We keep getting asked by small garages and farm workshops for a floor-standing hydraulic shop press, pumped by hand, to push bearings, bushes and gears on and off and straighten the odd bar. They have no spare power or air, and the floor is damp and oily. The worst fits need about 90 kN. I'd like 125 mm of pressing travel at one setting, room for work 500 mm tall and 400 mm wide, and 60 mm shafts able to hang down through the support. One person must be able to reset it for a different height without tools, lifting no more than 15 kg. The head has to go back up by itself.

At full load the hand shouldn't need more than 450 N. Nobody should be able to pump it past 125% of its rating, and nothing should take a lasting set at full load. Count on 20 jobs a day for ten years. With the handle stowed it has to stand within 700 x 700 mm and use the M8 floor anchors our other machines use, 514 mm across and 516 mm front to back. It ships in a flat box, so no part longer than 1.35 m, and under 55 kg in all, oil included.

We'd make 3,000 a year, and it should leave here for about $480. The hydraulics stay our own work, so we can service them. We're a normal mid-size metalworking shop: machining, grinding, sheet and tube work, presses, welding and coating. Castings, forgings, mouldings, extrusions, springs, heat treatment and plating come from the usual suppliers.

## Design

## What the force asks for

I rate the press at 107 kN (12 short tons), which leaves 19% over the worst fit. An overload valve caps it at 118 kN. The force runs in a closed ring through head, work, table and frame, so none of it reaches the floor. The feet only carry weight.

## Closing the ring with little steel

| Question | Chosen | Rejected, and why |
|---|---|---|
| Frame | Two uprights with a beam and a table between them | A C-frame, open in front. For 400 mm work its arms see 90 kN x 200 mm = 18 kNm. A beam on two uprights sees 45 kN x 255 mm = 11.5 kNm |
| Jack | Stands on a sliding crossbar and pushes up against the beam, so its body goes down | Hung upside down: the oil would leave the suction port in its base. Separate pump and ram: adds a hose at about 590 bar |
| Height setting | Table on two loose pins, eight levels | A winch or long screws: more parts, against the $480 |

The levels are 88 mm apart. That is less than the 152 mm stroke, so no height is out of reach. The uprights are 470 mm apart inside and 1,200 mm long, in one piece. Beam, uprights and feet bolt together, so the press ships flat.

## Beam and table: steel only where the moment is

The supports are 510 mm apart, so each sees 53.5 kN x 255 mm = 13.6 kNm in the middle.

- **Beam.** A plain box of 4 mm webs with 5 and 6 mm flanges, 80 mm high, would stand at about 450 MPa, and S355 yields at 355. I add a 12 mm rib under the top flange and a 5 mm doubler below. The middle section then has I = 2.47 million mm⁴, and 13.6 kNm x 44 mm / I = 243 MPa. The rib tapers and ends where the moment is a quarter of its peak, because weld ends are where fatigue starts.
- **Table.** Two UPN 65 channels alone give 13.6 kNm / 35.4 cm³ = 385 MPa. Four tapered ribs in the gap raise the modulus to 54.9 cm³ and bring that to 248 MPa. They leave 75 mm clear for shafts.
- **Uprights.** Each 90 x 44 x 5 channel pulls 53.5 kN. Beside a hole that is 86 MPa of tension plus 120 MPa of bending, since the pins sit 9 mm off the centroid. The pin holes set the wall: at 4 mm they would bear 26.75 kN / (18 x 3.6 mm) = 413 MPa, past the 355 of S355, and bed in by about 0.15 mm. At 5 mm it is 26.75 kN / (18 x 4.6 mm) = 323 MPa.
- **Pins.** The table's end pieces bear close beside the upright, so the 18 mm pins see 26.75 kN / 254 mm² = 105 MPa of shear and about 330 MPa of bending, which hardened 42CrMo4 takes. Into a flat underside they would press shallow flats, so the end pieces and the channels beside them have round seats, 3 mm deep, where a pin bears over a width of 13.4 mm. Even if the 6 mm end pieces carry it alone, that is 26.75 kN / (13.4 x 6 mm) = 333 MPa.

Two notched plates, 14 mm thick, lie loose on the table and carry the work.

## A jack that one hand can work

A 48 mm bore needs 107 kN / 1,810 mm² = 591 bar. An 11 mm plunger then takes 107 kN x (11/48)² = 5.6 kN. With 28 mm between the pivots and the hand at 410 mm, that is 384 N. A 12 mm plunger would need 457 N, over the limit. The price is about 1 mm of travel per pump stroke, so 150 strokes for the whole travel. An extension screw with 60 mm of adjustment takes up empty height first.

At 591 bar the 5 mm cylinder wall has 316 MPa of hoop stress. With the pressure on its inner face that makes 375 MPa by Tresca's rule, past the yield of S355, so it is 42CrMo4.

The overload ball closes a 1.5 mm seat under 115 N of spring, so it opens at 115 / 1.77 mm² = 65 MPa, or 650 bar. Its setting screw lies under a sealed cap. At the end of the stroke a shallow flute in the bore lets oil past the piston.

The press pin passes right through the crossbar and the jack stands on it. The crossbar therefore carries no pressing force and can be 1.5 mm tube. Two extension springs pull it back up.

## What 3,000 a year pays for

| Pieces | Material | Process, and what it asks |
|---|---|---|
| Uprights, table channels | S355 | Sawn from rolled channel; uprights drilled through both flanges in one jig, pin seats milled across the welded table |
| Feet, spreader, crossbar | S235 | Sawn from stock sections; square ends |
| Beam webs, top flange, stiffener, table spacers | S355 | Sawn flat bar |
| Bottom flange, ribs, doubler, pad, pump link | S355 | Cut flat; tapers and slots come with the cut |
| Beam brackets, table ends / guide shoes, handle cradles | S355 / S235 | Cut and bent; brackets drilled after bending |
| Work plates | Wear steel, 450 HB | Cut from plate sold hard |
| Table pins | 42CrMo4 | Turned, hardened, zinc plated |
| Press pin / hook cups | S355 / S235 | Turned from bar |
| Jack base | S355 | Drop-forged with 5° draft, then milled, drilled and threaded |
| Cylinder / pump body | 42CrMo4 / C45 | Turned, milled, honed |
| Ram, plunger | 42CrMo4 | Turned and ground |
| Extension screw, ram nut, saddle | 42CrMo4 | Turned |
| Top nut | C45 | Turned, hexagon milled |
| Reservoir shell | DC01 | Drawn from 1.5 mm sheet; large radii |
| Handle socket | 42CrMo4 | Investment cast, reamed, hardened |
| Valve screws, cap and plug | Free-cutting steel | Turned |
| Two-part handle | C45 tube | Sawn, notched, hardened |
| Pump's pivot pins | 42CrMo4 | Turned, hardened, ground |
| Hook bolts / spring eyes, carrying loop | 23MnB4 / S235 | Bent from rod |
| Spreader plates / gallery plugs | S235 | Cut flat / sawn from rod |

Frame and table are powder coated against the damp. Return springs, class 10.9 M10 bolts, balls, O-rings, nylon piston cup, copper washers, clips and strainer are bought.

## Building it in the right order

1. Weld beam, table, crossbar and spreader. The beam's rib and stiffener go in before the box is closed. Then mill the two pin seats across the table's underside.
2. Weld the gallery plugs into the jack base, wash it, then fit the valves, pump, cylinder, ram and shell. Fill, bleed, set the overload valve and cap it.
3. Screw the jack to the crossbar.
4. Bolt feet, spreader and uprights together. Put in the pins, lower the table over the uprights and lay on the plates.
5. Lower the crossbar over the uprights, bolt on the beam and hang the springs. Last, turn in the screw that keeps the jack's head in the beam's pad.

## Check against the brief

| Target | Verdict |
|---|---|
| 90 kN | Met: 107 kN |
| Travel 125 mm | Met with the head on the work: 152 mm, at the six lower table levels; at the top two the head meets the table first. Missed by 1 mm on work just too tall for the next level: the screw takes 60 of the 88 mm gap, which leaves 124 mm. The screw must get longer |
| Work 500 tall, 400 wide | Met: 596 mm above the plates, 470 mm wide |
| 60 mm shafts hang through | Met: 75 mm between the ribs, with the loose plates slid apart |
| Reset by one person, 15 kg | Met: about 11 kg, moved one end at a time, with the loose plates taken off first |
| Head returns by itself | To be tested: at their weakest the springs leave an estimated 150 N against about 100 N of seal friction |
| Hand force 450 N | To be tested: 384 N before friction, at the bottom of the stroke where it is highest |
| No more than 125% of rating | Met: valve set at 110% |
| No lasting set at full load | To be tested: by the sums above, the pin holes bear 323 MPa and the table's pin seats 333 MPa, against 355 |
| 20 jobs a day, ten years | To be tested: up to 20 x 365 x 10 = 73,000 loadings. The fatigue of welds and pin holes must be worked out first |
| Within 700 x 700 mm | Met: 590 x 600 mm |
| Floor anchors | Met: the 10 mm holes are on 514 x 516 mm, and all four are free. In the left foot the handle's halves would lie over the rear hole, so two cradles hold them on the back of the top beam, which has room for their 250 mm |
| Longest part 1.35 m | Met: 1.2 m |
| 55 kg | To be tested: about 52 kg with oil, by estimate, though my own aim was 43 kg. The fifth millimetre of the uprights' walls takes nearly 3 kg of it. That leaves less than 3 kg for a guard and the box, so the press must be weighed with both, and lose steel elsewhere if it is over |
| $480 | Not costed: quotes and our own hours must still be added up. Stock sections, loose pins and the thin crossbar serve it |
| Damp, oily floor | To be tested: frame and table are coated, but ram, extension screw and return springs are only blackened and the plunger is bare. If oiling doesn't keep rust off, they need plating |
| Hydraulics our own work | Met: we machine and assemble the jack. Its valves unscrew from outside, and the top nut's 44 mm bore passes the 43.5 mm saddle |

Saving mass and cost leaves these weak spots, of which I accept only the sag and the 75 mm:

- Beam and table will sag an estimated 1 to 1.5 mm each at full load.
- Weld toes at the pad, doubler, brackets and table ribs will see local peaks above yield. That stays open: where the fatigue sum falls short, toes must be dressed or tapers lengthened. The life test must look there.
- A 150% proof load would take beam and table just past yield, and the pin holes and the table's pin seats far past it, at about 485 and 500 MPa. Those two reach it already when the overload valve opens: 118/107 of 323 and 333 MPa is 356 and 367 MPa, against 355, so they may bed in slightly there. Before release they need thicker walls, or a valve set at 106% at most. Whether a proof load is wanted must be asked of the buyer.
- Parts over 75 mm across don't pass through the table.

There is no guard, so the user needs eye protection and must centre the load. That I don't accept, since a bearing can burst and work can kick out: the press needs a guard in front of and behind the work that leaves the handle, the release screw and long bars free; its strength, weight and fixing aren't settled yet.

The model that follows doesn't have the guard yet. It must be in before release and tried on a bursting bearing, and uprights and table must be checked for set after 107 kN.

design.py (build123d, millimetres) builds the pieces and their assembly, and ends with product, the parts list, where each made piece names the folder of its shop programs. Its other words: bodies: what moves as one, the first standing still; joins: how the copies of a body hold; joints: a tree, each at 0 in the pose drawn; after: joints that move first; holds_by: the pair that keeps a setting, or hand, or load; loose: taken away before the rest moves; flexible: thin and springy; stops: copies that meet at the end of a range; loops: pins that close a linkage; springs: their two ends; order: each copy with the way it comes from, and how far; show: about six seconds of the product at work; comes_out: pulls right out; carries: the load of its use; yearly: how many are made in a year; spec: the ratings, loads, sizes and flows of such a product; drives: what moves each axis; tools: tool points with their payload; fills: oil, gas, sand, potting or vacuum in a vessel, not drawn. Part 1 of 3:

FILE: design.py
"""12-ton H-frame shop press with a hand-pumped bottle jack."""
from math import acos, atan, atan2, ceil, cos, degrees, hypot, isclose, pi, radians, sin, sqrt, tan

from build123d import *


# ---- Ratings
RATED_N = 107000  # 12 short tons
STROKE, OVERRUN = 152, 2  # under load; beyond it the bypass is open
RAM_TRAVEL = STROKE + OVERRUN
OPENING = 610  # press pin to the bed at its lowest

# ---- Stand
CLEAR_W = 470
EDGE_BREAK = 0.4  # on the open edges of pieces that are too long to tumble
UPRIGHT_L, UPRIGHT_D, UPRIGHT_W, UPRIGHT_T, UPRIGHT_R = 1200, 90, 44, 5, 5
HOLE_GAUGE = 20  # back of the web to the line of holes
BED_HOLE_D, BED_HOLE_Z, BED_PITCH, BED_LEVELS = 18.5, 114, 88, 8
HOLE_BREAK = 0.2  # at the pin holes' mouths; no more, since the pins bear on what is left
FOOT_L, FOOT_W, FOOT_T, FOOT_ROOT_R = 600, 50, 3, 4
WEB_BEVEL = 6  # the upright's web clears the root of the foot
ANCHOR_D, ANCHOR_PITCH = 10, 516
SPREADER_W, SPREADER_T, SPREADER_RIDGE = 30, 2, 24
END_PLATE_W, END_PLATE_H, END_PLATE_T = 94, 48, 3
BOLT_HOLE = 11  # ISO 273 clearance for M10
FOOT_BOLT_PITCH, FOOT_BOLT_Z, FOOT_BOLT_L = 50, 25, 25
WEB_X = CLEAR_W / 2
HOLE_X = WEB_X + HOLE_GAUGE
FOOT_X = WEB_X - FOOT_T
SPREADER_X = FOOT_X - END_PLATE_T
HEIGHT = FOOT_T + UPRIGHT_L

# ---- Top beam
BEAM_H, BEAM_W, BEAM_EDGE_R = 80, 68, 1.5
BEAM_WEB_T, BEAM_TOP_T, BEAM_BOTTOM_T = 4, 5, 6  # a box welded from four flats
BEAM_RIB_L, BEAM_RIB_T = 380, 12
BEAM_RIB_WIDTHS = ((10, 48), (105, 8), (BEAM_RIB_L / 2, 6))  # at each distance from the middle
STIFFENER_H, STIFFENER_T = 50, 8
SIGHT_L, SIGHT_W, SIGHT_X = 40, 30, 200  # slots in the bottom flange, under the rib's tips
BRACKET_H, BRACKET_T, BRACKET_R = 86, 6, 9
BRACKET_PLAY = 0.4  # a side, for bending and coat; the bolts draw the upright's flanges up to the ears
WINDOW_H, WINDOW_W, WINDOW_R = 56, 42, 10  # lightens the bracket's back inside the beam
TOP_BOLT_PITCH, TOP_BOLT_L = 40, 40
DOUBLER_L, DOUBLER_W, DOUBLER_T = 250, 80, 5
PAD_L, PAD_W, PAD_T = 36, 50, 10
PAD_HOLE, SADDLE_PILOT_D, SADDLE_PILOT_H = 14.5, 13.8, 9.5  # centre the jack's head under the beam
KEEPER_L, KEEPER_Z, KEEPER_HOLE, KEEPER_HOLE_L = 20, 4.5, 4.5, 8  # an M4 screw from behind
KEEPER_GROOVE_D, KEEPER_GROOVE_W = 9.2, 4.6  # round the pilot, for that screw's tip
EYE_R, EYE_WIRE, EYE_GAP = 10.5, 6, 4  # centre-line radius; gap in degrees, closed by the weld
EYE_FLAT = 0.5  # ground over the butt, where it lies on the beam
SPRING_X = 147
CRADLE_W, CRADLE_H, CRADLE_T, CRADLE_R, CRADLE_L = 45, 25, 2, 2, 20  # for the stowed handle, behind the beam
CRADLE_PITCH, CRADLE_PLAY = 120, 1
FLANGE_W = BEAM_W - 2 * BEAM_WEB_T
BRACKET_W = UPRIGHT_D + 2 * (BRACKET_PLAY + BRACKET_T)
BEAM_X = WEB_X - BRACKET_T
BEAM_Z = HEIGHT - BRACKET_H / 2
BEAM_UNDER = BEAM_Z - BEAM_H / 2
PAD_Z = BEAM_UNDER - DOUBLER_T - PAD_T
EYE_Z = BEAM_UNDER - EYE_R - EYE_WIRE / 2 + EYE_FLAT
CRADLE_Z = BEAM_Z - CRADLE_H / 2

# ---- Bed
BED_PIN_D, BED_PIN_L = 18, 245
BED_SEAT_H = 3  # depth of the pins' round seats in the bed's underside
BED_SEAT_Z = BED_SEAT_H - BED_HOLE_D / 2  # their centre, from the underside
BED_L, BED_GAP = 590, 105
BED_H, BED_FLANGE, BED_WEB, BED_ROOT_T, BED_TOE_T, BED_ROOT_R, BED_TOE_R = 65, 42, 5.5, 8.7, 5.8, 7.5, 4  # DIN 1026 channel UPN 65
SPACER_H, SPACER_T, SPACER_X = 40, 4, 135
RIB_L, RIB_T, RIB_SETBACK = 320, 15, 0.5  # they leave 75 clear for the work, and the plates bear on the channels only
RIB_HEIGHTS = ((10, 22), (80, 7), (RIB_L / 2, 6))  # at each distance from the middle
BED_END_H, BED_END_W, BED_END_T, BED_END_R, BED_END_X = 28, 38, 6, 9, 227.5
PLATE_L, PLATE_W, PLATE_T, PLATE_GAP = 168, 150, 14, 6
INNER_VEE, OUTER_VEE = (29, 15), (12, 5)  # depth and root radius
NOTCH_FRONT_R, NOTCH_REAR_R = 28, 20
BED_TRAVEL = (BED_LEVELS - 1) * BED_PITCH
BED_PIN_Z = BED_HOLE_Z + BED_TRAVEL - (BED_HOLE_D - BED_PIN_D) / 2
BED_Z = BED_PIN_Z + BED_PIN_D / 2 - BED_SEAT_H + BED_H / 2
BED_TOP = BED_Z + BED_H / 2

# ---- Crossbar and return springs
JACK_H = 227  # base to saddle, as it stands
BAR_L, BAR_W, BAR_H, BAR_R = 456, 60, 40, 4
BAR_T = 1.5
SHOE_H, SHOE_W, SHOE_T, SHOE_R, SHOE_PLAY = 50, 43, 3, 4, 1.5
PRESS_PIN_D = 28
PRESS_NECK_D, NECK_PLAY = 27, 0.5  # through the crossbar
JACK_SCREW_X, JACK_SCREW_L, JACK_TAP_L, JACK_CORE_D, JACK_CORE_L = 44, 12, 9, 5, 11  # two M6 from below
SPRING_D, SPRING_WIRE, SPRING_PITCH, SPRING_TURNS = 39, 3.8, 4.5, 29.75
SPRING_LOOP_R, SPRING_LOOP_ARC = 12, 275
SPRING_TURNED = {-1: 10, 1: 145}  # plane of the lower loop, left and right
HOOK_WIRE, HOOK_THREAD, HOOK_THREAD_L = 5.3, 6, 16  # M6, rolled
HOOK_R, HOOK_JOG = 9.5, 20  # jog in degrees
HOOK_BELOW, HOOK_HOLE = 17, 6.6
HOOK_CUP_D, HOOK_CUP_BORE, HOOK_CUP_T, HOOK_CUP_HOLE = 20, 16, 3, 20.5  # takes a hook's nut with its socket, or a jack screw
HOOK_TURNED = {-1: 115, 1: 50}
BAR_TOP = PAD_Z - JACK_H
BAR_Z = BAR_TOP - BAR_H / 2
BAR_UNDER = BAR_TOP - BAR_H
HOOK_SEAT = BAR_TOP - BAR_T - HOOK_CUP_T
CUP_XS = (-SPRING_X, SPRING_X, -JACK_SCREW_X, JACK_SCREW_X)
PRESS_TIP = BED_TOP - BED_TRAVEL + OPENING
COIL_R = (SPRING_D - SPRING_WIRE) / 2
COIL_L = SPRING_PITCH * SPRING_TURNS
SPRING_L = COIL_L + SPRING_PITCH / 2 + 4 * SPRING_LOOP_R  # crown to crown, on the wire's centre line
SPRING_TOP = EYE_Z - EYE_R + (EYE_WIRE + SPRING_WIRE) / 2
HOOK_CROWN = SPRING_TOP - SPRING_L + (SPRING_WIRE + HOOK_WIRE) / 2

# ---- Jack base; from here on, heights are from the jack's underside
DRAFT = 5
LEAN = tan(radians(DRAFT))
SOLE_W, SOLE_T, SOLE_R, SOLE_EDGE, SOLE_ROOT_R, ROOT_R = 118, 4, 18, 1.5, 2, 2.5
RING_D, RING_H, RING_SLOPE_H, RING_EDGE = 109, 20, 3, 4
PUMP_X, PUMP_BOSS_D, PUMP_BOSS_H = 77, 39, 24
BRIDGE_W, BRIDGE_H = 37, 15
GUSSET_X, GUSSET_W = 62, 12
VALVE_Z, VALVE_BOSS_R, VALVE_FACE, CHECK_FACE = 8.5, 8, -60, -28.5
RELEASE_X, OVERLOAD_X = 17, 35
FACE_STOCK, SIDE_STOCK = 3, 1  # milled off the valve bosses, and off collar and lug
LUG_Y, LUG_Z, LUG_R, LUG_T = 33, 19, 10, 16
LUG_WEB_L, LUG_WEB_H = 25, 17.5
FLANK_CUTTER, FLANK_Y, FLANK_Z = 8, 22, 6  # the lug's flanks are milled down to this corner
FLOOR_Z, PUMP_FLOOR_Z = 14, 15
LEDGE_Z, LEDGE_W, COLLAR_D, COLLAR_H, COLLAR_LEAD = 18, 10, 94.6, 27, 1  # the shell slips over the collar
SHELL_CORD, SHELL_GROOVE_D, SHELL_GROOVE_Z, SHELL_GROOVE_W = 3.1, 90, 21, 4
SUMP_D, SUMP_W, SUMP_Z = 78, 8, 17  # a trough in the collar, into which the risers open
CYLINDER_SEAL_D, PUMP_SEAL_D = 50, 12.5  # bores of the O-rings in those two floors
FACE_GROOVE_W, FACE_GROOVE_H = 2.5, 1.35  # they squeeze each ring by 25%, and are filled to 75%
PLUG_WASHER = (8.2, 11.4, 1)  # DIN 7603 A, copper: bore, outside, thickness
NECK_GASKET = (52.3, 59.9, 2)  # the same, under the top nut
RELIEF_W, RELIEF_OVER, LEAD_IN = 2.5, 0.5, 0.5  # thread reliefs, and lead-ins for seals

# ---- Oil passages and valves
GALLERY_D, GALLERY_Y, PORT_D = 4, 11, 3  # pressure in front, suction behind
GALLERY_MOUTH, GALLERY_SPOT_D, GALLERY_SEAT_D, GALLERY_SEAT_L, GALLERY_PLUG_D, GALLERY_PLUG_L = 91.5, 10, 4.6, 4.5, 4.5, 6
PLUG_BOSS_X, PLUG_BOSS_D, PLUG_BOSS_H = 85, 19, 16  # swellings that give each welded plug a wall of 3.5
GRIP = 0.08  # by which roll pins and strainer exceed their holes
FEED_X, SUCTION_X, RETURN_Y, SPILL_Y = 17, 37.5, -35.5, -19  # risers
STRAINER_D, STRAINER_H, STRAINER_SEAT = 6, 10, 3
FINE_PITCH, FINE_RELIEF_W, FINE_RELIEF_H = 1, 1.5, 0.8  # of the valve screws and the pump body
INLET_BALL, INLET_SEAT_D, INLET_SEAT_Y = 3.5, 2.5, 6
OUTLET_BALL, OUTLET_SEAT_D, OUTLET_SEAT_Y = 6, 4.5, -7
CHECK_LIFT = 1
RETAINER_D, RETAINER_T, RETAINER_STEM_D = 3.5, 2, 2.2
INLET_SPRING_D, INLET_SPRING_WIRE, OUTLET_SPRING_D, OUTLET_SPRING_WIRE = 3, 0.2, 5, 0.4
PLUG_THREAD, PLUG_SHANK, PLUG_NOSE_D = 8, 10.5, 3  # M8 x 1
PLUG_COLLAR_D, PLUG_COLLAR_T, PLUG_AF, PLUG_HEAD = 12, 2, 7, 7
PLUG_RECESS_D, PLUG_RECESS_H = 11.6, 0.5  # centres the plug's washer
RELEASE_BALL, RELEASE_SEAT_D, RELEASE_SEAT_Y = 5, 3, -29
RELEASE_THREAD, RELEASE_THREAD_L, RELEASE_NOSE_D, RELEASE_NOSE_L = 8, 11, 5, 6  # M8 x 1
RELEASE_GLAND_D, RELEASE_GLAND_L, RELEASE_LAND, RELEASE_TURNS = 10, 11, 7, 2
RELEASE_STEM_D, RELEASE_L, RELEASE_PIN_AT, RELEASE_PIN_D, RELEASE_PIN_L = 7, 35, 31.5, 3, 16
OVERLOAD_BALL, OVERLOAD_SEAT_D, OVERLOAD_SEAT_Y, OVERLOAD_LIFT = 4, 1.5, -16, 0.8
OVERLOAD_SPRING_D, OVERLOAD_SPRING_WIRE, OVERLOAD_SPRING_L = 8.4, 1.6, 17
OVERLOAD_SPRING_N = 115  # set by its screw on the test stand, so that the valve opens at 650 bar, 110% of the rating
GUIDE_D, GUIDE_T, GUIDE_STEM_D, GUIDE_STEM_L = 8, 2.5, 4.8, 6
CUP_D, CUP_H = 2.5, 1  # centres a ball on the guide and on the release screw
OVERLOAD_THREAD, OVERLOAD_L, CAP_THREAD_L, CAP_L = 10, 5.5, 7, 14  # M10 x 1, for the setting screw and its cap
OVERLOAD_GLAND_D, OVERLOAD_GLAND_L = 12, 7.5
SLOT_W, SLOT_H = 1.5, 1.5
SMALL_CORD, SMALL_GROOVE_W, SMALL_GROOVE_H, GROOVE_LAND, GLAND_PLAY = 1.8, 2.4, 1.5, 1.5, 0.1  # O-rings of floors, plunger and valve screws; grooves of the last two

# ---- Cylinder, ram and reservoir
BORE, CYLINDER_D, CYLINDER_WAIST_D, JACK_PITCH = 48, 60, 58, 1.5  # M60 x 1.5 in the base
CYLINDER_AF, CYLINDER_HEAD_D, CYLINDER_HEAD_Z, CYLINDER_SEAT_D, WAIST_RAMP = 60, 65, 178, 58, 3
BYPASS_R, BYPASS_DEPTH, BYPASS_VENT_D = 3, 0.4, 2  # a shallow round flute in the bore, and its outlet above the piston
RAM_D, RAM_TOP = 44, 211
RUN_PLAY, ROD_PLAY = 0.08, 0.13  # on the diameters of piston and rod; its pressed nut swells the rod by 0.03
PISTON_L, RAM_FOOT_D, RAM_FOOT_H = 18, 20, 1.5
PISTON_CORD, PISTON_GROOVE_D, PISTON_GROOVE_Z, PISTON_GROOVE_W = 3, 40, 3.5, 4
PISTON_STUB_D, PISTON_HEEL_D, PISTON_HEEL_T, PISTON_LIP_BORE = 43, 47.7, 2.5, 45.3  # the nylon cup, and the stub that carries it
RAM_HOLLOW_D, RAM_FLOOR_Z = 35, 20
SCREW_D, SCREW_PITCH, SCREW_L, SCREW_TRAVEL = 30, 6, 92, 60  # ISO 2904 Tr 30 x 6
SCREW_ANGLE, SCREW_ROOT_W, CREST_PLAY = 30, 2, 0.5
SCREW_EDGE = 2.5  # blunts the thread's run-out, and leaves the saddle shoulder enough to bear on
TAIL_D, TAIL_L, STOP_PIN_D, STOP_PIN_L = 22, 11, 4, 32
RAM_NUT_D, RAM_NUT_L, RAM_NUT_RIM_D, RAM_NUT_RIM_T, RAM_NUT_GRIP = 36, 34, 43, 5, 0.05  # pressed into the ram
SADDLE_D, SADDLE_T, SADDLE_EDGE = 43.5, 9.5, 3  # the top nut comes off over it
SPIGOT_D, SPIGOT_GRIP = 14, 0.045  # pressed through the saddle
SHELL_D, SHELL_SHOULDER, SHELL_TOP, SHELL_CROWN_D, SHELL_BLEND, SHELL_LIP_R = 98, 182, 197, 65, 18, 6
SHELL_T, SHELL_NECK_D = 1.5, 53
SHELL_MOUTH_D, SHELL_LEAD = 97, 2.2  # the lead-in opens wider than the base's O-ring stands
SHELL_END_PLAY = 0.8  # over the base's ledge, so that the shell's length doesn't matter
FILL_D, FILL_Z, FILL_NECK_D, FILL_BARB_D = 8, 125, 9, 10
NUT_D, NUT_FLANGE_T, NUT_AF, NUT_HEX_TOP, NUT_COLLAR_D, NUT_TOP = 64, 2, 55, 207, 49, 210.5
NUT_THREAD, NUT_RELIEF_D, WIPER_CORD, WIPER_GROOVE_D, WIPER_GROOVE_W, WIPER_Z = 52, 49.7, 2.5, 48.3, 3.4, 202.5  # M52 x 1.5
CARRY_WIRE, CARRY_REACH, CARRY_Z, CARRY_SPAN, CARRY_GRIP, CARRY_BEND, CARRY_TURNED = 6, 85, 97, 95, 74, 10, 225
SHELL_Z = LEDGE_Z + SHELL_END_PLAY
CYLINDER_TOP, NUT_SEAT = SHELL_TOP - SHELL_T, SHELL_TOP + NECK_GASKET[2]
NUT_UNDER = FLOOR_Z + PISTON_L + RAM_TRAVEL
PISTON_HEEL_Z = PISTON_GROOVE_Z + PISTON_GROOVE_W
CYLINDER_THREAD_TOP = COLLAR_H + 2 * JACK_PITCH
CYLINDER_RELIEF_Z = NUT_UNDER - 0.5 - RELIEF_W
BYPASS_Z = FLOOR_Z + PISTON_GROOVE_Z + STROKE + sqrt(BYPASS_DEPTH * (2 * BYPASS_R - BYPASS_DEPTH))  # centre of the flute's round end
BYPASS_Y, BYPASS_VENT_Z = BYPASS_R - BYPASS_DEPTH - BORE / 2, CYLINDER_RELIEF_Z + RELIEF_W / 2
STOP_PIN_Z = -RAM_NUT_L - SCREW_TRAVEL - STOP_PIN_D / 2  # from the screw's shoulder
KEEPER_GROOVE_Z = SADDLE_T + KEEPER_Z - KEEPER_GROOVE_W / 2
RAM_L = RAM_TOP - RAM_NUT_RIM_T - FLOOR_Z
SCREW_CORE, RAM_NUT_BORE, RAM_NUT_ROOT = SCREW_D - SCREW_PITCH - 2 * CREST_PLAY, SCREW_D - SCREW_PITCH, SCREW_D + 2 * CREST_PLAY
RAM_NUT_SINK = (RAM_NUT_ROOT - RAM_NUT_BORE) / 2 + LEAD_IN
SCREW_OUT = JACK_H - SADDLE_T - RAM_TOP

# ---- Pump and linkage
PUMP_D, PUMP_TOP, PUMP_EDGE = 24, 70.5, 1  # ISO 261 M24 x 1 in the base
PUMP_AF, PUMP_HEX_Z, PUMP_HEX_H = 21, 30, 12  # a hexagon where the spanner swings clear of collar and lug
PLUNGER_D, PLUNGER_Z, PLUNGER_PLAY = 11, 17, 0.04
PUMP_LEAD_ANGLE, PUMP_LEAD_R, PUMP_LIP_R = 18, 2, 0.2  # ISO 3601-2 lead-in at each mouth, with rounded edges, wider than the plunger's O-ring stands
PLUNGER_GROOVE_Z, PLUNGER_BACKUP_T, TONGUE_ABOVE, TONGUE_BELOW, TONGUE_ROOT_R = 3, 1, 7, 19, 1
PIVOT_Z, PIVOT_ARM, PIVOT_D, LUG_PIVOT_D, PIVOT_PLAY = 78, 28, 6, 10, 0.1
PIN_HEAD_OVER, PIN_HEAD_RIM, PIN_HEAD_H = 4, 1, 3
PIN_TAIL, PIN_END_PLAY, CLIP_PLAY = 2, 0.4, 0.05
LINK_T, LINK_W, LINK_EYE_R, LINK_KNEE, LINK_BLEND, LINK_PLAY = 6, 15, 12, 24, 10, 0.25
SOCKET_BORE, SOCKET_T, SOCKET_Z, SOCKET_FRONT, SOCKET_REAR, SOCKET_BEVEL, SOCKET_CORNER = 20.5, 3, 98.5, -30, 38, 11, 5
CHEEK_PINCH, CHEEK_OPEN = -22, -13
SOCKET_LIP = 1.5  # stops the handle
HANDLE_D, HANDLE_T, HANDLE_L, EXTENSION_D, EXTENSION_T = 20, 1.8, 250, 16, 2.5
HANDLE_PIN_D, HANDLE_LAP, HANDLE_NOTCH_L, NOTCH_PLAY = 4, 35, 8, 0.5
PUMP_THREAD_Z, PUMP_THREAD_TOP = PUMP_FLOOR_Z + FINE_RELIEF_W, PUMP_BOSS_H + FINE_RELIEF_W
PUMP_LEAD_L = LEAD_IN / tan(radians(PUMP_LEAD_ANGLE))
CHEEK_X = LINK_T / 2 + LINK_PLAY + SOCKET_T
LUG_X = PUMP_X - LINK_T / 2 - LINK_PLAY  # the lug's milled face
SOCKET_GRIP, LUG_GRIP = 2 * CHEEK_X + PIN_END_PLAY, LUG_T + LINK_PLAY + LINK_T + PIN_END_PLAY  # of the pins, from head to clip

# ---- Standard parts: thread, across flats, height; bore, outside, thickness
M10_BOLT, M10_NUT, M6_NUT = (10, 16, 6.4), (10, 16, 8.4), (6, 10, 5.2)
M10_WASHER, M10_LOCK, M6_WASHER = (10.5, 20, 2), (10.2, 18.1, 2.2), (6.4, 12, 1.6)
M4_SCREW, M6_SCREW = (4, 7, 3), (6, 10, 5)  # ISO 4762: thread, head, key
M6_INSERT_H = 1.8
SOCKET_CLIP, LUG_CLIP = (4, 9, 0.7), (8, 16, 1)  # DIN 6799

ON_BASE = (Align.CENTER, Align.CENTER, Align.MIN)
HANGING = (Align.CENTER, Align.CENTER, Align.MAX)


def seated(ball, seat):
    """How far a ball's centre stands from the rim of the hole that it closes."""
    return sqrt(ball**2 - seat**2) / 2


# Places along y in the valve bores
INLET_Y = INLET_SEAT_Y - seated(INLET_BALL, INLET_SEAT_D)
OUTLET_Y = OUTLET_SEAT_Y - seated(OUTLET_BALL, OUTLET_SEAT_D)
RELEASE_Y = RELEASE_SEAT_Y - seated(RELEASE_BALL, RELEASE_SEAT_D)
OVERLOAD_Y = OVERLOAD_SEAT_Y - seated(OVERLOAD_BALL, OVERLOAD_SEAT_D)
PLUG_SEAT_Y = CHECK_FACE + PLUG_RECESS_H
PLUG_Y = PLUG_SEAT_Y - PLUG_WASHER[2]
RETAINER_Y = INLET_Y - seated(INLET_BALL, CUP_D)
RETAINER_L = RETAINER_Y - CHECK_LIFT - OUTLET_Y - OUTLET_BALL / 2
INLET_SPRING_Y = RETAINER_Y - RETAINER_T
INLET_SPRING_L = INLET_SPRING_Y - OUTLET_Y - seated(OUTLET_BALL, INLET_SPRING_D - 2 * INLET_SPRING_WIRE)
OUTLET_SPRING_Y = OUTLET_Y - seated(OUTLET_BALL, OUTLET_SPRING_D - 2 * OUTLET_SPRING_WIRE)
OUTLET_SPRING_L = OUTLET_SPRING_Y - PLUG_Y - PLUG_SHANK
RELEASE_TIP_Y = RELEASE_Y - seated(RELEASE_BALL, CUP_D)
GUIDE_Y = OVERLOAD_Y - seated(OVERLOAD_BALL, CUP_D)
OVERLOAD_TIP_Y = GUIDE_Y - GUIDE_T - OVERLOAD_SPRING_L
RELEASE_GROOVE = RELEASE_NOSE_L + RELEASE_THREAD_L + GROOVE_LAND  # from the screw's tip
CAP_Y, CAP_GROOVE = VALVE_FACE + OVERLOAD_GLAND_L + CAP_THREAD_L, CAP_THREAD_L + GROOVE_LAND

# The upstroke ends when the link's front edge meets the rim of the pump body
RIM_Y, RIM_Z = LUG_Y - PUMP_D / 2, PUMP_TOP - PUMP_EDGE - LUG_Z
LINK_DY, LINK_DZ = PIVOT_ARM - LUG_Y, PIVOT_Z - LUG_Z
LINK_SWING = acos((LINK_W / 2 - LINK_DY) / hypot(RIM_Y, RIM_Z)) - atan2(RIM_Z, RIM_Y)
PUMP_SWING = acos((LUG_Y + LINK_DY * cos(LINK_SWING) - LINK_DZ * sin(LINK_SWING)) / PIVOT_ARM)
PUMP_STROKE = LINK_DY * sin(LINK_SWING) + LINK_DZ * (cos(LINK_SWING) - 1) + PIVOT_ARM * sin(PUMP_SWING)
PEAK_N = round(OVERLOAD_SPRING_N * (BORE / OVERLOAD_SEAT_D) ** 2)
RATED_BAR = round(10 * RATED_N / (pi * BORE**2 / 4))


# ---- Shared features
def u_section(width, legs, t, r):
    """A bent U with its back on x = 0 and its legs toward +x."""
    with BuildSketch() as section:
        Rectangle(legs, width, align=(Align.MIN, Align.CENTER))
        with Locations((t, 0)):
            Rectangle(legs, width - 2 * t, align=(Align.MIN, Align.CENTER), mode=Mode.SUBTRACT)
        fillet(section.vertices().group_by(Axis.X)[1], r)
        fillet(section.vertices().group_by(Axis.X)[0], r + t)
    return section.sketch


def angle_section(leg, t, root=0):
    """An equal angle with its heel at the origin."""
    with BuildSketch() as section:
        Polygon((0, 0), (leg, 0), (leg, t), (t, t), (t, leg), (0, leg), align=None)
        if root:
            fillet(section.vertices().sort_by_distance((t, t, 0))[0], root)
    return section.sketch


def box_section(w, h, t, r):
    with BuildSketch() as section:
        RectangleRounded(w, h, r)
        RectangleRounded(w - 2 * t, h - 2 * t, r - t, mode=Mode.SUBTRACT)
    return section.sketch


def make_ring(bore, outside, t):
    """A washer, gasket, groove or tube, standing on z = 0."""
    with BuildPart() as ring:
        with BuildSketch():
            Circle(outside / 2)
            Circle(bore / 2, mode=Mode.SUBTRACT)
        extrude(amount=t)
    return ring.part


def make_flat(length, width, height):
    """A sawn length of flat bar, along x."""
    with BuildPart() as flat:
        with BuildSketch(Plane.YZ):
            Rectangle(width, height)
        extrude(amount=length / 2, both=True)
    return flat.part


def end_edges(builder):
    """The lowest and the highest rim of a round piece."""
    rims = builder.edges().filter_by(GeomType.CIRCLE).sort_by(Axis.Z)
    return [rims[0], rims[-1]]


def cut_ends(builder, axis):
    """The edges round both ends of a length of section."""
    faces = builder.faces().sort_by(axis)
    return faces[0].edges() + faces[-1].edges()


def tips(sketch):
    """The corners at both ends of an outline that lies along x."""
    columns = sketch.vertices().group_by(Axis.X)
    return columns[0] + columns[-1]


def hexagon(af, h, both_ends=False):
    """A hexagon on z = 0, its corners turned off at 30 degrees."""
    corner = af / sqrt(3)
    flat = 0.48 * af
    drop = (corner + 0.1 - flat) * tan(radians(30))
    with BuildPart() as head:
        with BuildSketch():
            RegularPolygon(corner, 6)
        extrude(amount=h)
        with BuildSketch(Plane.XZ):
            under = [(flat, 0), (corner + 0.1, drop)] if both_ends else [(corner + 0.1, 0)]
            Polygon((0, 0), *under, (corner + 0.1, h - drop), (flat, h), (0, h), align=None)
        revolve(axis=Axis.Z, mode=Mode.INTERSECT)
    return head.part


# ---- Stand
def make_upright():
    """Cold-rolled channel, of S355MC strip with dressed edges, which takes the tight bends; origin at the bottom of the web's back."""
    with BuildPart() as upright:
        extrude(u_section(UPRIGHT_D, UPRIGHT_W, UPRIGHT_T, UPRIGHT_R), amount=UPRIGHT_L)
        chamfer(upright.edges().filter_by(Axis.Z).group_by(Axis.X)[-1] + upright.faces().sort_by(Axis.Z)[-1].edges(), EDGE_BREAK)
        with BuildSketch(Plane.XZ):
            with Locations((HOLE_GAUGE, BED_HOLE_Z + BED_TRAVEL / 2 - FOOT_T)), GridLocations(0, BED_PITCH, 1, BED_LEVELS):
                Circle(BED_HOLE_D / 2)
            with Locations((HOLE_GAUGE, BEAM_Z - FOOT_T)), GridLocations(0, TOP_BOLT_PITCH, 1, 2):
                Circle(BOLT_HOLE / 2)
            RegularPolygon(WEB_BEVEL, 4)
        extrude(amount=UPRIGHT_D, both=True, mode=Mode.SUBTRACT)
        chamfer([rim for rim in upright.edges().filter_by(GeomType.CIRCLE) if isclose(rim.radius, BED_HOLE_D / 2)], HOLE_BREAK)
        with BuildSketch(Plane.YZ):
            with Locations((0, FOOT_BOLT_Z - FOOT_T)), GridLocations(FOOT_BOLT_PITCH, 0, 2, 1):
                Circle(BOLT_HOLE / 2)
        extrude(amount=UPRIGHT_T, mode=Mode.SUBTRACT)
    return upright.part


def make_foot():
    """Hot-rolled angle along y; origin at the middle of its heel."""
    with BuildPart() as foot:
        extrude(Plane.XZ * angle_section(FOOT_W, FOOT_T, FOOT_ROOT_R), amount=FOOT_L / 2, both=True)
        chamfer(cut_ends(foot, Axis.Y), EDGE_BREAK)
        with BuildSketch(Plane.YZ):
            with Locations((0, FOOT_BOLT_Z)), GridLocations(FOOT_BOLT_PITCH, 0, 2, 1):
                Circle(BOLT_HOLE / 2)
        extrude(amount=FOOT_T, mode=Mode.SUBTRACT)
        with Locations((FOOT_W / 2, 0, FOOT_T)), GridLocations(0, ANCHOR_PITCH, 1, 2):
            Hole(ANCHOR_D / 2)  # for M8 floor anchors
    return foot.part


def make_spreader():
    """Angle along x; origin at the middle of its heel."""
    with BuildPart() as spreader:
        extrude(Plane.YZ * angle_section(SPREADER_W, SPREADER_T), amount=SPREADER_X, both=True)
    return spreader.part


def make_spreader_plate():
    with BuildPart() as plate:
        with BuildSketch():
            RectangleRounded(END_PLATE_H, END_PLATE_W, END_PLATE_T / 2)
            with GridLocations(0, FOOT_BOLT_PITCH, 1, 2):
                Circle(BOLT_HOLE / 2, mode=Mode.SUBTRACT)
        extrude(amount=END_PLATE_T)
    return plate.part


# ---- Top beam
def make_beam_web():
    """Round-edged flat bar, along x."""
    with BuildPart() as web:
        with BuildSketch(Plane.YZ):
            RectangleRounded(BEAM_WEB_T, BEAM_H, BEAM_EDGE_R)
        extrude(amount=BEAM_X, both=True)
    return web.part


def make_beam_top_flange():
    return make_flat(2 * BEAM_X, FLANGE_W, BEAM_TOP_T)


def make_beam_bottom_flange():
    """Its slots vent the box, and let the ends of the rib's welds be inspected."""
    with BuildPart() as flange:
        with BuildSketch():
            Rectangle(2 * BEAM_X, FLANGE_W)
            with GridLocations(2 * SIGHT_X, 0, 2, 1):
                SlotOverall(SIGHT_L, SIGHT_W, mode=Mode.SUBTRACT)
        extrude(amount=BEAM_BOTTOM_T)
        chamfer(flange.faces().sort_by(Axis.Z)[0].edges(), EDGE_BREAK)
    return flange.part


def make_beam_rib():
    """Welded under the top flange before the box is closed; it tapers with the bending moment, and its tails end where that is small"""
    half = [*[(x, -w / 2) for x, w in BEAM_RIB_WIDTHS], *[(x, w / 2) for x, w in reversed(BEAM_RIB_WIDTHS)]]
    with BuildPart() as rib:
        with BuildSketch() as outline:
            Polygon(*half, *[(-x, -y) for x, y in half], align=None)
            fillet(tips(outline), 2)
        extrude(amount=BEAM_RIB_T)
    return rib.part


def make_beam_stiffener():
    """Stands on edge across the box, over the jack, and leads its force into both webs"""
    return make_flat(FLANGE_W, STIFFENER_T, STIFFENER_H)


def make_beam_bracket():
    """A U whose ears lap the upright's flanges; origin at the middle of its back."""
    with BuildPart() as bracket:
        extrude(u_section(BRACKET_W, UPRIGHT_W + BRACKET_T, BRACKET_T, BRACKET_R), amount=BRACKET_H / 2, both=True)
        with BuildSketch(Plane.XZ):
            with Locations((BRACKET_T + HOLE_GAUGE, 0)), GridLocations(0, TOP_BOLT_PITCH, 1, 2):
                Circle(BOLT_HOLE / 2)
        extrude(amount=UPRIGHT_D, both=True, mode=Mode.SUBTRACT)
        with BuildSketch(Plane.YZ):
            RectangleRounded(WINDOW_W, WINDOW_H, WINDOW_R)
        extrude(amount=BRACKET_T, mode=Mode.SUBTRACT)
    return bracket.part


def make_beam_plate():
    """Doubles the beam's bottom flange where the jack bears; it stands out past each web, for a fillet of 4 along its whole length."""
    with BuildPart() as plate:
        with BuildSketch():
            RectangleRounded(DOUBLER_L, DOUBLER_W, 1)
        extrude(amount=DOUBLER_T)
    return plate.part


def make_saddle_pad():
    with BuildPart() as pad:
        with BuildSketch():
            RectangleRounded(PAD_L, PAD_W, 1)
            Circle(PAD_HOLE / 2, mode=Mode.SUBTRACT)
        extrude(amount=PAD_T)
        # Tapped from behind for the keeper screw
        with Locations(Location((0, PAD_W / 2, KEEPER_Z), (-90, 0, 0))):
            CounterBoreHole(M4_SCREW[0] / 2, KEEPER_HOLE / 2, KEEPER_HOLE_L, PAD_W / 2)
    return pad.part


def make_spring_eye():
    """A ring of rod about z, with its butt toward +y."""
    with BuildPart() as eye:
        with BuildSketch(Plane.YZ.rotated((0, 0, EYE_GAP / 2))):
            with Locations((EYE_R, 0)):
                Circle(EYE_WIRE / 2)
        revolve(axis=Axis.Z, revolution_arc=360 - EYE_GAP)
        split(bisect_by=Plane.XZ.offset(EYE_Z - BEAM_UNDER))
    return eye.part


def make_handle_cradle():
    """An open-topped U, welded to the beam's back at half its height, where bending strains it least; origin at the middle of its back."""
    with BuildPart() as cradle:
        extrude(u_section(CRADLE_W, CRADLE_H, CRADLE_T, CRADLE_R), amount=CRADLE_L / 2, both=True)
    return cradle.part


# ---- Bed
def make_bed_channel():
    """Hot-rolled channel along x, flanges toward +y; origin at the middle of its back."""
    top = BED_H / 2
    with BuildPart() as channel:
        with BuildSketch(Plane.YZ) as section:
            upper = [(BED_WEB, top - BED_ROOT_T), (BED_FLANGE, top - BED_TOE_T), (BED_FLANGE, top), (0, top)]
            Polygon(*[(y, -z) for y, z in reversed(upper)], *upper, align=None)
            fillet(section.vertices().group_by(Axis.X)[1], BED_ROOT_R)
            fillet(section.vertices().group_by(Axis.X)[-1].sort_by(Axis.Y)[1:3], BED_TOE_R)
        extrude(amount=BED_L / 2, both=True)
        chamfer(cut_ends(channel, Axis.X), EDGE_BREAK)
        # The pins' seats, milled across the welded bed
        with BuildSketch(Plane.XZ):
            with Locations((0, BED_SEAT_Z - BED_H / 2)), GridLocations(2 * HOLE_X, 0, 2, 1):
                Circle(BED_HOLE_D / 2)
        extrude(amount=2 * BED_FLANGE, both=True, mode=Mode.SUBTRACT)
    return channel.part


def make_bed_rib():
    """Widens a flange toward the gap; it tapers with the bending moment, and its tails end where that is small. Origin at the middle of its straight edge"""
    half = [(RIB_L / 2, 0), *reversed(RIB_HEIGHTS)]
    with BuildPart() as rib:
        with BuildSketch() as outline:
            Polygon(*half, *[(-x, y) for x, y in reversed(half)], align=None)
            fillet(tips(outline), 2)
        extrude(amount=RIB_T / 2, both=True)
    return rib.part


def make_bed_spacer():
    """Stands on edge between the webs, and keeps the channels from twisting"""
    return make_flat(BED_GAP, SPACER_T, SPACER_H)


def make_bed_end():
    """A U that ties the channels, centres them on an upright and bears on the pin close beside it; origin at the middle of its back"""
    with BuildPart() as end:
        extrude(u_section(BED_GAP, BED_END_W, BED_END_T, BED_END_R), amount=BED_END_H / 2, both=True)
        with BuildSketch(Plane.XZ):
            with Locations((HOLE_X - BED_END_X, BED_SEAT_Z - BED_END_H / 2)):
                Circle(BED_HOLE_D / 2)
        extrude(amount=BED_GAP, both=True, mode=Mode.SUBTRACT)
    return end.part


def make_bed_pin():
    with BuildPart() as pin:
        Cylinder(BED_PIN_D / 2, BED_PIN_L)
        chamfer(pin.edges().filter_by(GeomType.CIRCLE), 1.5)
    return pin.part


def make_press_plate():
    """Two vees and two round notches, for shafts of different sizes."""
    with BuildPart() as plate:
        with BuildSketch() as outline:
            RectangleRounded(PLATE_L, PLATE_W, 2)
            for side, (vee, root) in ((-1, INNER_VEE), (1, OUTER_VEE)):
                with Locations((side * PLATE_L / 2, 0)):
                    RegularPolygon(vee, 4, mode=Mode.SUBTRACT)
                fillet(outline.vertices().sort_by_distance((side * (PLATE_L / 2 - vee), 0, 0))[0], root)
            for side, r in ((-1, NOTCH_FRONT_R), (1, NOTCH_REAR_R)):
                with Locations((0, side * PLATE_W / 2)):
                    Circle(r, mode=Mode.SUBTRACT)
        extrude(amount=PLATE_T)
    return plate.part


# ---- Crossbar and return springs
def make_crossbar():
    with BuildPart() as bar:
        extrude(Plane.YZ * box_section(BAR_W, BAR_H, BAR_T, BAR_R), amount=BAR_L / 2, both=True)
        Hole(PRESS_NECK_D / 2)
        with Locations(*[(x, 0) for x in CUP_XS]):
            Hole(HOOK_HOLE / 2)
            Cylinder(HOOK_CUP_HOLE / 2, BAR_H, align=HANGING, mode=Mode.SUBTRACT)
    return bar.part


def make_guide_shoe():
    """Origin at the middle of its back."""
    with BuildPart() as shoe:
        extrude(u_section(UPRIGHT_D + 2 * (SHOE_PLAY + SHOE_T), SHOE_W, SHOE_T, SHOE_R), amount=SHOE_H / 2, both=True)
    return shoe.part


def make_hook_cup():
    """Bears under the crossbar's top wall and is welded into its bottom one, so that both carry a hook or a jack screw; origin on top"""
    with BuildPart() as cup:
        Cylinder(HOOK_CUP_D / 2, BAR_H - BAR_T, align=HANGING)
        Hole(HOOK_HOLE / 2)
        with Locations((0, 0, -HOOK_CUP_T)):
            Cylinder(HOOK_CUP_BORE / 2, BAR_H, align=HANGING, mode=Mode.SUBTRACT)
    return cup.part


def make_press_pin():
    """Its neck passes through the crossbar, so that the jack bears straight on it; origin at the shoulder."""
    with BuildPart() as pin:
        Cylinder(PRESS_PIN_D / 2, BAR_UNDER - PRESS_TIP, align=HANGING)
        Cylinder((PRESS_NECK_D - NECK_PLAY) / 2, BAR_H, align=ON_BASE)
        chamfer(pin.edges().sort_by(Axis.Z)[0], 1)
    return pin.part


def make_hook_bolt():
    """The shank lies on z, under the crown of the hook; z = 0 is the top of the crossbar, on which the free leg stands."""
    centre, jog, end = HOOK_CROWN - BAR_TOP - HOOK_R, radians(HOOK_JOG), -HOOK_BELOW
    with BuildPart() as hook:
        with BuildLine(Plane.XZ) as path:
            FilletPolyline((0, end + HOOK_THREAD_L), (0, centre - HOOK_R / sin(jog)), (-HOOK_R * cos(jog), centre - HOOK_R * sin(jog)), radius=HOOK_R)
            CenterArc((0, centre), HOOK_R, 180 + HOOK_JOG, -180 - HOOK_JOG)
            Line((HOOK_R, centre), (HOOK_R, 0))
        with BuildSketch(Plane.XY.offset(end + HOOK_THREAD_L)):
            Circle(HOOK_WIRE / 2)
        sweep(path=path.wire())
        with Locations((0, 0, end)):
            Cylinder(HOOK_THREAD / 2, HOOK_THREAD_L, align=ON_BASE)
    return hook.part


def make_return_spring():
    """Extension spring about z with a crossover loop at each end, the two at right angles; origin at the lower loop's crown."""
    slope = degrees(atan(SPRING_PITCH / (2 * pi * COIL_R)))
    with BuildLine(Plane.XZ) as loop:
        CenterArc((0, SPRING_LOOP_R), SPRING_LOOP_R, 90 + slope, SPRING_LOOP_ARC)
    root = loop.edge() @ 0
    coil_foot = root + (0, 0, SPRING_PITCH / 4)
    half_way = radians(90 + 180 * SPRING_TURNS)
    end_for_end = Axis(coil_foot + (0, 0, COIL_L / 2), (cos(half_way), sin(half_way), 0))
    crossover = Edge.make_helix(SPRING_PITCH / 2, SPRING_PITCH / 4, COIL_R / 2).moved(Location(root + (0, COIL_R / 2, 0), (0, 0, -90)))
    quarter = Edge.make_helix(SPRING_PITCH, SPRING_PITCH / 4, COIL_R)
    coils = [quarter.moved(Location(coil_foot + (0, 0, k * SPRING_PITCH / 4), (0, 0, 90 + 90 * k))) for k in range(round(4 * SPRING_TURNS))]
    path = Wire([loop.edge(), crossover, *coils, crossover.rotate(end_for_end, 180), loop.edge().rotate(end_for_end, 180)])
    with BuildPart() as spring:
        with BuildSketch(Plane(path @ 0, z_dir=path % 0)):
            Circle(SPRING_WIRE / 2)
        sweep(path=path)
    return spring.part


# ---- Jack
def valve_bores():
    """For each bore along y: its x, its face, and its steps (diameter, y of the step's floor)."""
    release_thread_y = RETURN_Y - PORT_D / 2 - 0.5
    return {
        "check": (PUMP_X, CHECK_FACE, [(PLUG_THREAD, PLUG_Y + PLUG_SHANK + 2 * FINE_PITCH), (PLUG_THREAD - FINE_PITCH, OUTLET_SEAT_Y),
                                       (PLUG_RECESS_D, PLUG_SEAT_Y), (OUTLET_SEAT_D, INLET_SEAT_Y), (INLET_SEAT_D, GALLERY_Y)]),
        "release": (RELEASE_X, VALVE_FACE, [(RELEASE_THREAD, release_thread_y), (RELEASE_GLAND_D, VALVE_FACE + RELEASE_GLAND_L),
                                            (RELEASE_THREAD - FINE_PITCH, RELEASE_SEAT_Y), (RELEASE_SEAT_D, -GALLERY_Y)]),
        "overload": (OVERLOAD_X, VALVE_FACE, [(OVERLOAD_THREAD, round(OVERLOAD_TIP_Y) + 3 * FINE_PITCH), (OVERLOAD_GLAND_D, VALVE_FACE + OVERLOAD_GLAND_L),
                                              (OVERLOAD_THREAD - FINE_PITCH, OVERLOAD_SEAT_Y), (OVERLOAD_SEAT_D, -GALLERY_Y)]),
    }


GALLERIES = ((-GALLERY_Y, GALLERY_MOUTH - FEED_X + PORT_D), (GALLERY_Y, GALLERY_MOUTH - SUCTION_X + PORT_D))  # y, depth
FACE_GROOVES = tuple((x, floor, bore + 2 * SMALL_CORD) for x, floor, bore in ((0, FLOOR_Z, CYLINDER_SEAL_D), (PUMP_X, PUMP_FLOOR_Z, PUMP_SEAL_D)))  # x, z, outside
RISERS = ((FEED_X, -GALLERY_Y), (SUCTION_X, GALLERY_Y), (RELEASE_X, RETURN_Y), (OVERLOAD_X, SPILL_Y), (PUMP_X, 0))


def round_boss(d, h, edge):
    """Drafted, d across at its foot."""
    with BuildPart() as boss:
        Cone(d / 2, d / 2 - h * LEAN, h, align=ON_BASE)
        fillet(boss.edges().sort_by(Axis.Z)[-1], edge)
    return boss.part


def ring_and_collar():
    """Drafted; the collar has stock for the shell's seat."""
    knee, collar = RING_H - RING_SLOPE_H, COLLAR_D / 2 + SIDE_STOCK
    with BuildPart() as ring:
        with BuildSketch(Plane.XZ) as half:
            Polygon((0, 0), (RING_D / 2, 0), (RING_D / 2 - knee * LEAN, knee), (collar + (COLLAR_H - RING_H) * LEAN, RING_H), (collar, COLLAR_H), (0, COLLAR_H), align=None)
            for z, r in ((knee, RING_EDGE), (RING_H, ROOT_R), (COLLAR_H, SOLE_EDGE)):
                fillet(half.vertices().filter_by_position(Axis.Y, z - 0.01, z + 0.01).sort_by(Axis.X)[-1], r)
        revolve(axis=Axis.Z)
    return ring.part


def valve_boss(left, right, face):
    """Drafted, round the valve bores at x = left and right, and out to their face."""
    with BuildPart() as boss:
        with BuildSketch(Plane.XZ) as section:
            with Locations(((left + right) / 2, 0)):
                Trapezoid(right - left + 2 * VALVE_Z * (1 + LEAN), VALVE_Z + VALVE_BOSS_R, 90 - DRAFT, align=(Align.CENTER, Align.MIN))
            fillet(section.vertices().group_by(Axis.Y)[-1], VALVE_BOSS_R)
        extrude(amount=-face)
        split(bisect_by=Plane((0, face, 0), z_dir=(0, 1, -LEAN)))
    return boss.part


def gallery_bridge():
    """Drafted, over the galleries; behind it a gusset ties the lug to the ring."""
    with BuildPart() as bridge:
        for y, length in ((0, PUMP_X), (GUSSET_W, GUSSET_X)):
            with BuildSketch(Plane.YZ) as section:
                with Locations((y, 0)):
                    Trapezoid(BRIDGE_W, BRIDGE_H, 90 - DRAFT, align=(Align.CENTER, Align.MIN))
                fillet(section.vertices().group_by(Axis.Y)[-1], ROOT_R)
            extrude(amount=length)
    return bridge.part


def link_lug():
    """Drafted all round, on a web that ties it to the pump's boss; it runs down to the parting"""
    top = LUG_Z + LUG_R
    with BuildPart() as lug:
        with BuildSketch(Plane.YZ) as side:
            with Locations((LUG_Y, 0)):
                Trapezoid(2 * (LUG_R + 0.5 + LUG_Z * LEAN), top, 90 - DRAFT, align=(Align.CENTER, Align.MIN))
            fillet(side.vertices().group_by(Axis.Y)[-1], LUG_R)
            with Locations((LUG_Y, 0)):
                Rectangle(LUG_WEB_L, LUG_WEB_H, align=(Align.MAX, Align.MIN))
            fillet(side.vertices().group_by(Axis.Y)[1].sort_by(Axis.X)[-1], ROOT_R)
        extrude(amount=2 * LUG_T, both=True)
        with BuildSketch(Plane.XZ):
            Trapezoid(LUG_T + 2 * (SIDE_STOCK + top * LEAN), 2 * top, 90 - DRAFT, align=(Align.CENTER, Align.MIN))
        extrude(amount=-2 * LUG_Y, mode=Mode.INTERSECT)
        fillet([edge for edge in lug.edges() if edge.center().Z > 1 and (abs(edge.center().X) > 1 or edge.center().Y < LUG_Y - LUG_WEB_L + 1)], SOLE_EDGE)
    return lug.part


def roots(builder):
    """The inside corners that the last feature left, above the underside."""
    return [edge for edge in builder.edges(Select.NEW) if edge.center().Z > 0.01]


def jack_base_forging():
    """The base's outer form, drafted from its underside."""
    with BuildPart() as sole:
        with BuildSketch():
            RectangleRounded(SOLE_W, SOLE_W, SOLE_R)
        extrude(amount=SOLE_T, taper=DRAFT)
        fillet(sole.edges().group_by(Axis.Z)[-1], SOLE_EDGE)
    with BuildPart() as forging:
        add(ring_and_collar())
        # The twin boss of release and overload valve
        add(valve_boss(RELEASE_X, OVERLOAD_X, VALVE_FACE - FACE_STOCK))
        fillet(roots(forging), ROOT_R)
        add(gallery_bridge())
        fillet(roots(forging), ROOT_R)
        add(sole.part)
        fillet(roots(forging), SOLE_ROOT_R)
        # The bosses of the pump, of the galleries' plugs and of the check valves
        with Locations((PUMP_X, 0, 0)):
            add(round_boss(PUMP_BOSS_D, PUMP_BOSS_H, RING_EDGE))
        fillet(roots(forging), ROOT_R)
        with Locations((PLUG_BOSS_X, 0, 0)), GridLocations(0, 2 * GALLERY_Y, 1, 2):
            add(round_boss(PLUG_BOSS_D, PLUG_BOSS_H, ROOT_R), rotation=(0, 0, 180))
        fillet(roots(forging), ROOT_R)
        add(valve_boss(PUMP_X, PUMP_X, CHECK_FACE - FACE_STOCK))
        fillet(roots(forging), ROOT_R)
        with Locations((LUG_X - LUG_T / 2, 0, 0)):
            add(link_lug())
        fillet(roots(forging), SOLE_EDGE)
    return forging.part

def make_jack_base():
    with BuildPart() as base:
        add(jack_base_forging())
        # Seat of the shell, with its lead-in and its O-ring's groove, and the sump
        with BuildSketch(Plane.XZ):
            seat = COLLAR_D / 2
            Polygon((seat, LEDGE_Z), (seat + LEDGE_W, LEDGE_Z), (seat + LEDGE_W, COLLAR_H), (seat - COLLAR_LEAD * tan(radians(30)), COLLAR_H), (seat, COLLAR_H - COLLAR_LEAD), align=None)
        revolve(axis=Axis.Z, mode=Mode.SUBTRACT)
        with Locations((0, 0, SHELL_GROOVE_Z)):
            add(make_ring(SHELL_GROOVE_D, SHELL_D, SHELL_GROOVE_W), mode=Mode.SUBTRACT)
        with Locations((0, 0, SUMP_Z)):
            add(make_ring(SUMP_D - SUMP_W, SUMP_D + SUMP_W, COLLAR_H), mode=Mode.SUBTRACT)
        # Threaded sockets of cylinder and pump, each ending in a relief
        for x, floor, d, relief in ((0, FLOOR_Z, CYLINDER_D, RELIEF_W), (PUMP_X, PUMP_FLOOR_Z, PUMP_D, FINE_RELIEF_W)):
            with Locations((x, 0, floor)):
                Cylinder(d / 2, COLLAR_H, align=ON_BASE, mode=Mode.SUBTRACT)
                Cylinder((d + RELIEF_OVER) / 2, relief, align=ON_BASE, mode=Mode.SUBTRACT)
        # A groove in each floor centres its O-ring, and backs it against the oil with its outer wall
        for x, floor, d in FACE_GROOVES:
            with Locations((x, 0, floor - FACE_GROOVE_H)):
                add(make_ring(d - 2 * FACE_GROOVE_W, d, FACE_GROOVE_H), mode=Mode.SUBTRACT)
        # Tapped from below for the jack screws
        with GridLocations(2 * JACK_SCREW_X, 0, 2, 1):
            Cylinder(M6_SCREW[0] / 2, JACK_TAP_L, align=ON_BASE, mode=Mode.SUBTRACT)
            Cylinder(JACK_CORE_D / 2, JACK_CORE_L, align=ON_BASE, mode=Mode.SUBTRACT)
        # Milled faces and stepped valve bores; each ball is struck onto the edge of its seat
        for x, face, steps in valve_bores().values():
            with Locations((x, face, 0)):
                Box(3 * VALVE_BOSS_R, 2 * FACE_STOCK, RING_H, align=(Align.CENTER, Align.MAX, Align.MIN), mode=Mode.SUBTRACT)
            for d, floor in steps:
                with BuildSketch(Plane.XZ.offset(-face)):
                    with Locations((x, VALVE_Z)):
                        Circle(d / 2)
                extrude(amount=face - floor, mode=Mode.SUBTRACT)
        for x, d in ((RELEASE_X, RELEASE_GLAND_D), (OVERLOAD_X, OVERLOAD_GLAND_D)):
            with Locations(Plane((x, VALVE_FACE, VALVE_Z), z_dir=(0, 1, 0))):
                Cone(d / 2 + LEAD_IN, d / 2, LEAD_IN / tan(radians(30)), align=ON_BASE, mode=Mode.SUBTRACT)
        # Pressure and suction galleries, spot-faced and counterbored for their plugs
        for y, length in GALLERIES:
            for d, depth in ((GALLERY_SPOT_D, -PUMP_BOSS_D), (GALLERY_SEAT_D, GALLERY_SEAT_L), (GALLERY_D, length)):
                with BuildSketch(Plane.YZ.offset(GALLERY_MOUTH)):
                    with Locations((y, VALVE_Z)):
                        Circle(d / 2)
                extrude(amount=-depth, mode=Mode.SUBTRACT)
        # Risers to the ram, the reservoir and the pump
        with BuildSketch(Plane.XY.offset(VALVE_Z)):
            with Locations(*RISERS):
                Circle(PORT_D / 2)
        extrude(amount=COLLAR_H, mode=Mode.SUBTRACT)
        with Locations((SUCTION_X, GALLERY_Y, SUMP_Z)):
            Cylinder(STRAINER_D / 2, STRAINER_SEAT, align=HANGING, mode=Mode.SUBTRACT)
        # The lug's flanks and its pin's hole
        with BuildSketch(Plane.XY.offset(FLANK_Z)):
            with Locations((LUG_X - LUG_T / 2, FLANK_Y + LUG_Y / 2)), GridLocations(LUG_T + FLANK_CUTTER, 0, 2, 1):
                SlotCenterToCenter(LUG_Y, FLANK_CUTTER, rotation=90)
        extrude(amount=COLLAR_H, mode=Mode.SUBTRACT)
        with BuildSketch(Plane.YZ.offset(LUG_X)):
            with Locations((LUG_Y, LUG_Z)):
                Circle(LUG_PIVOT_D / 2)
        extrude(amount=-LUG_T, mode=Mode.SUBTRACT)
    return base.part


def make_gallery_plug():
    """A slug of rod, welded into a gallery's mouth"""
    with BuildPart() as plug:
        Cylinder(GALLERY_PLUG_D / 2, GALLERY_PLUG_L, align=ON_BASE)
    return plug.part
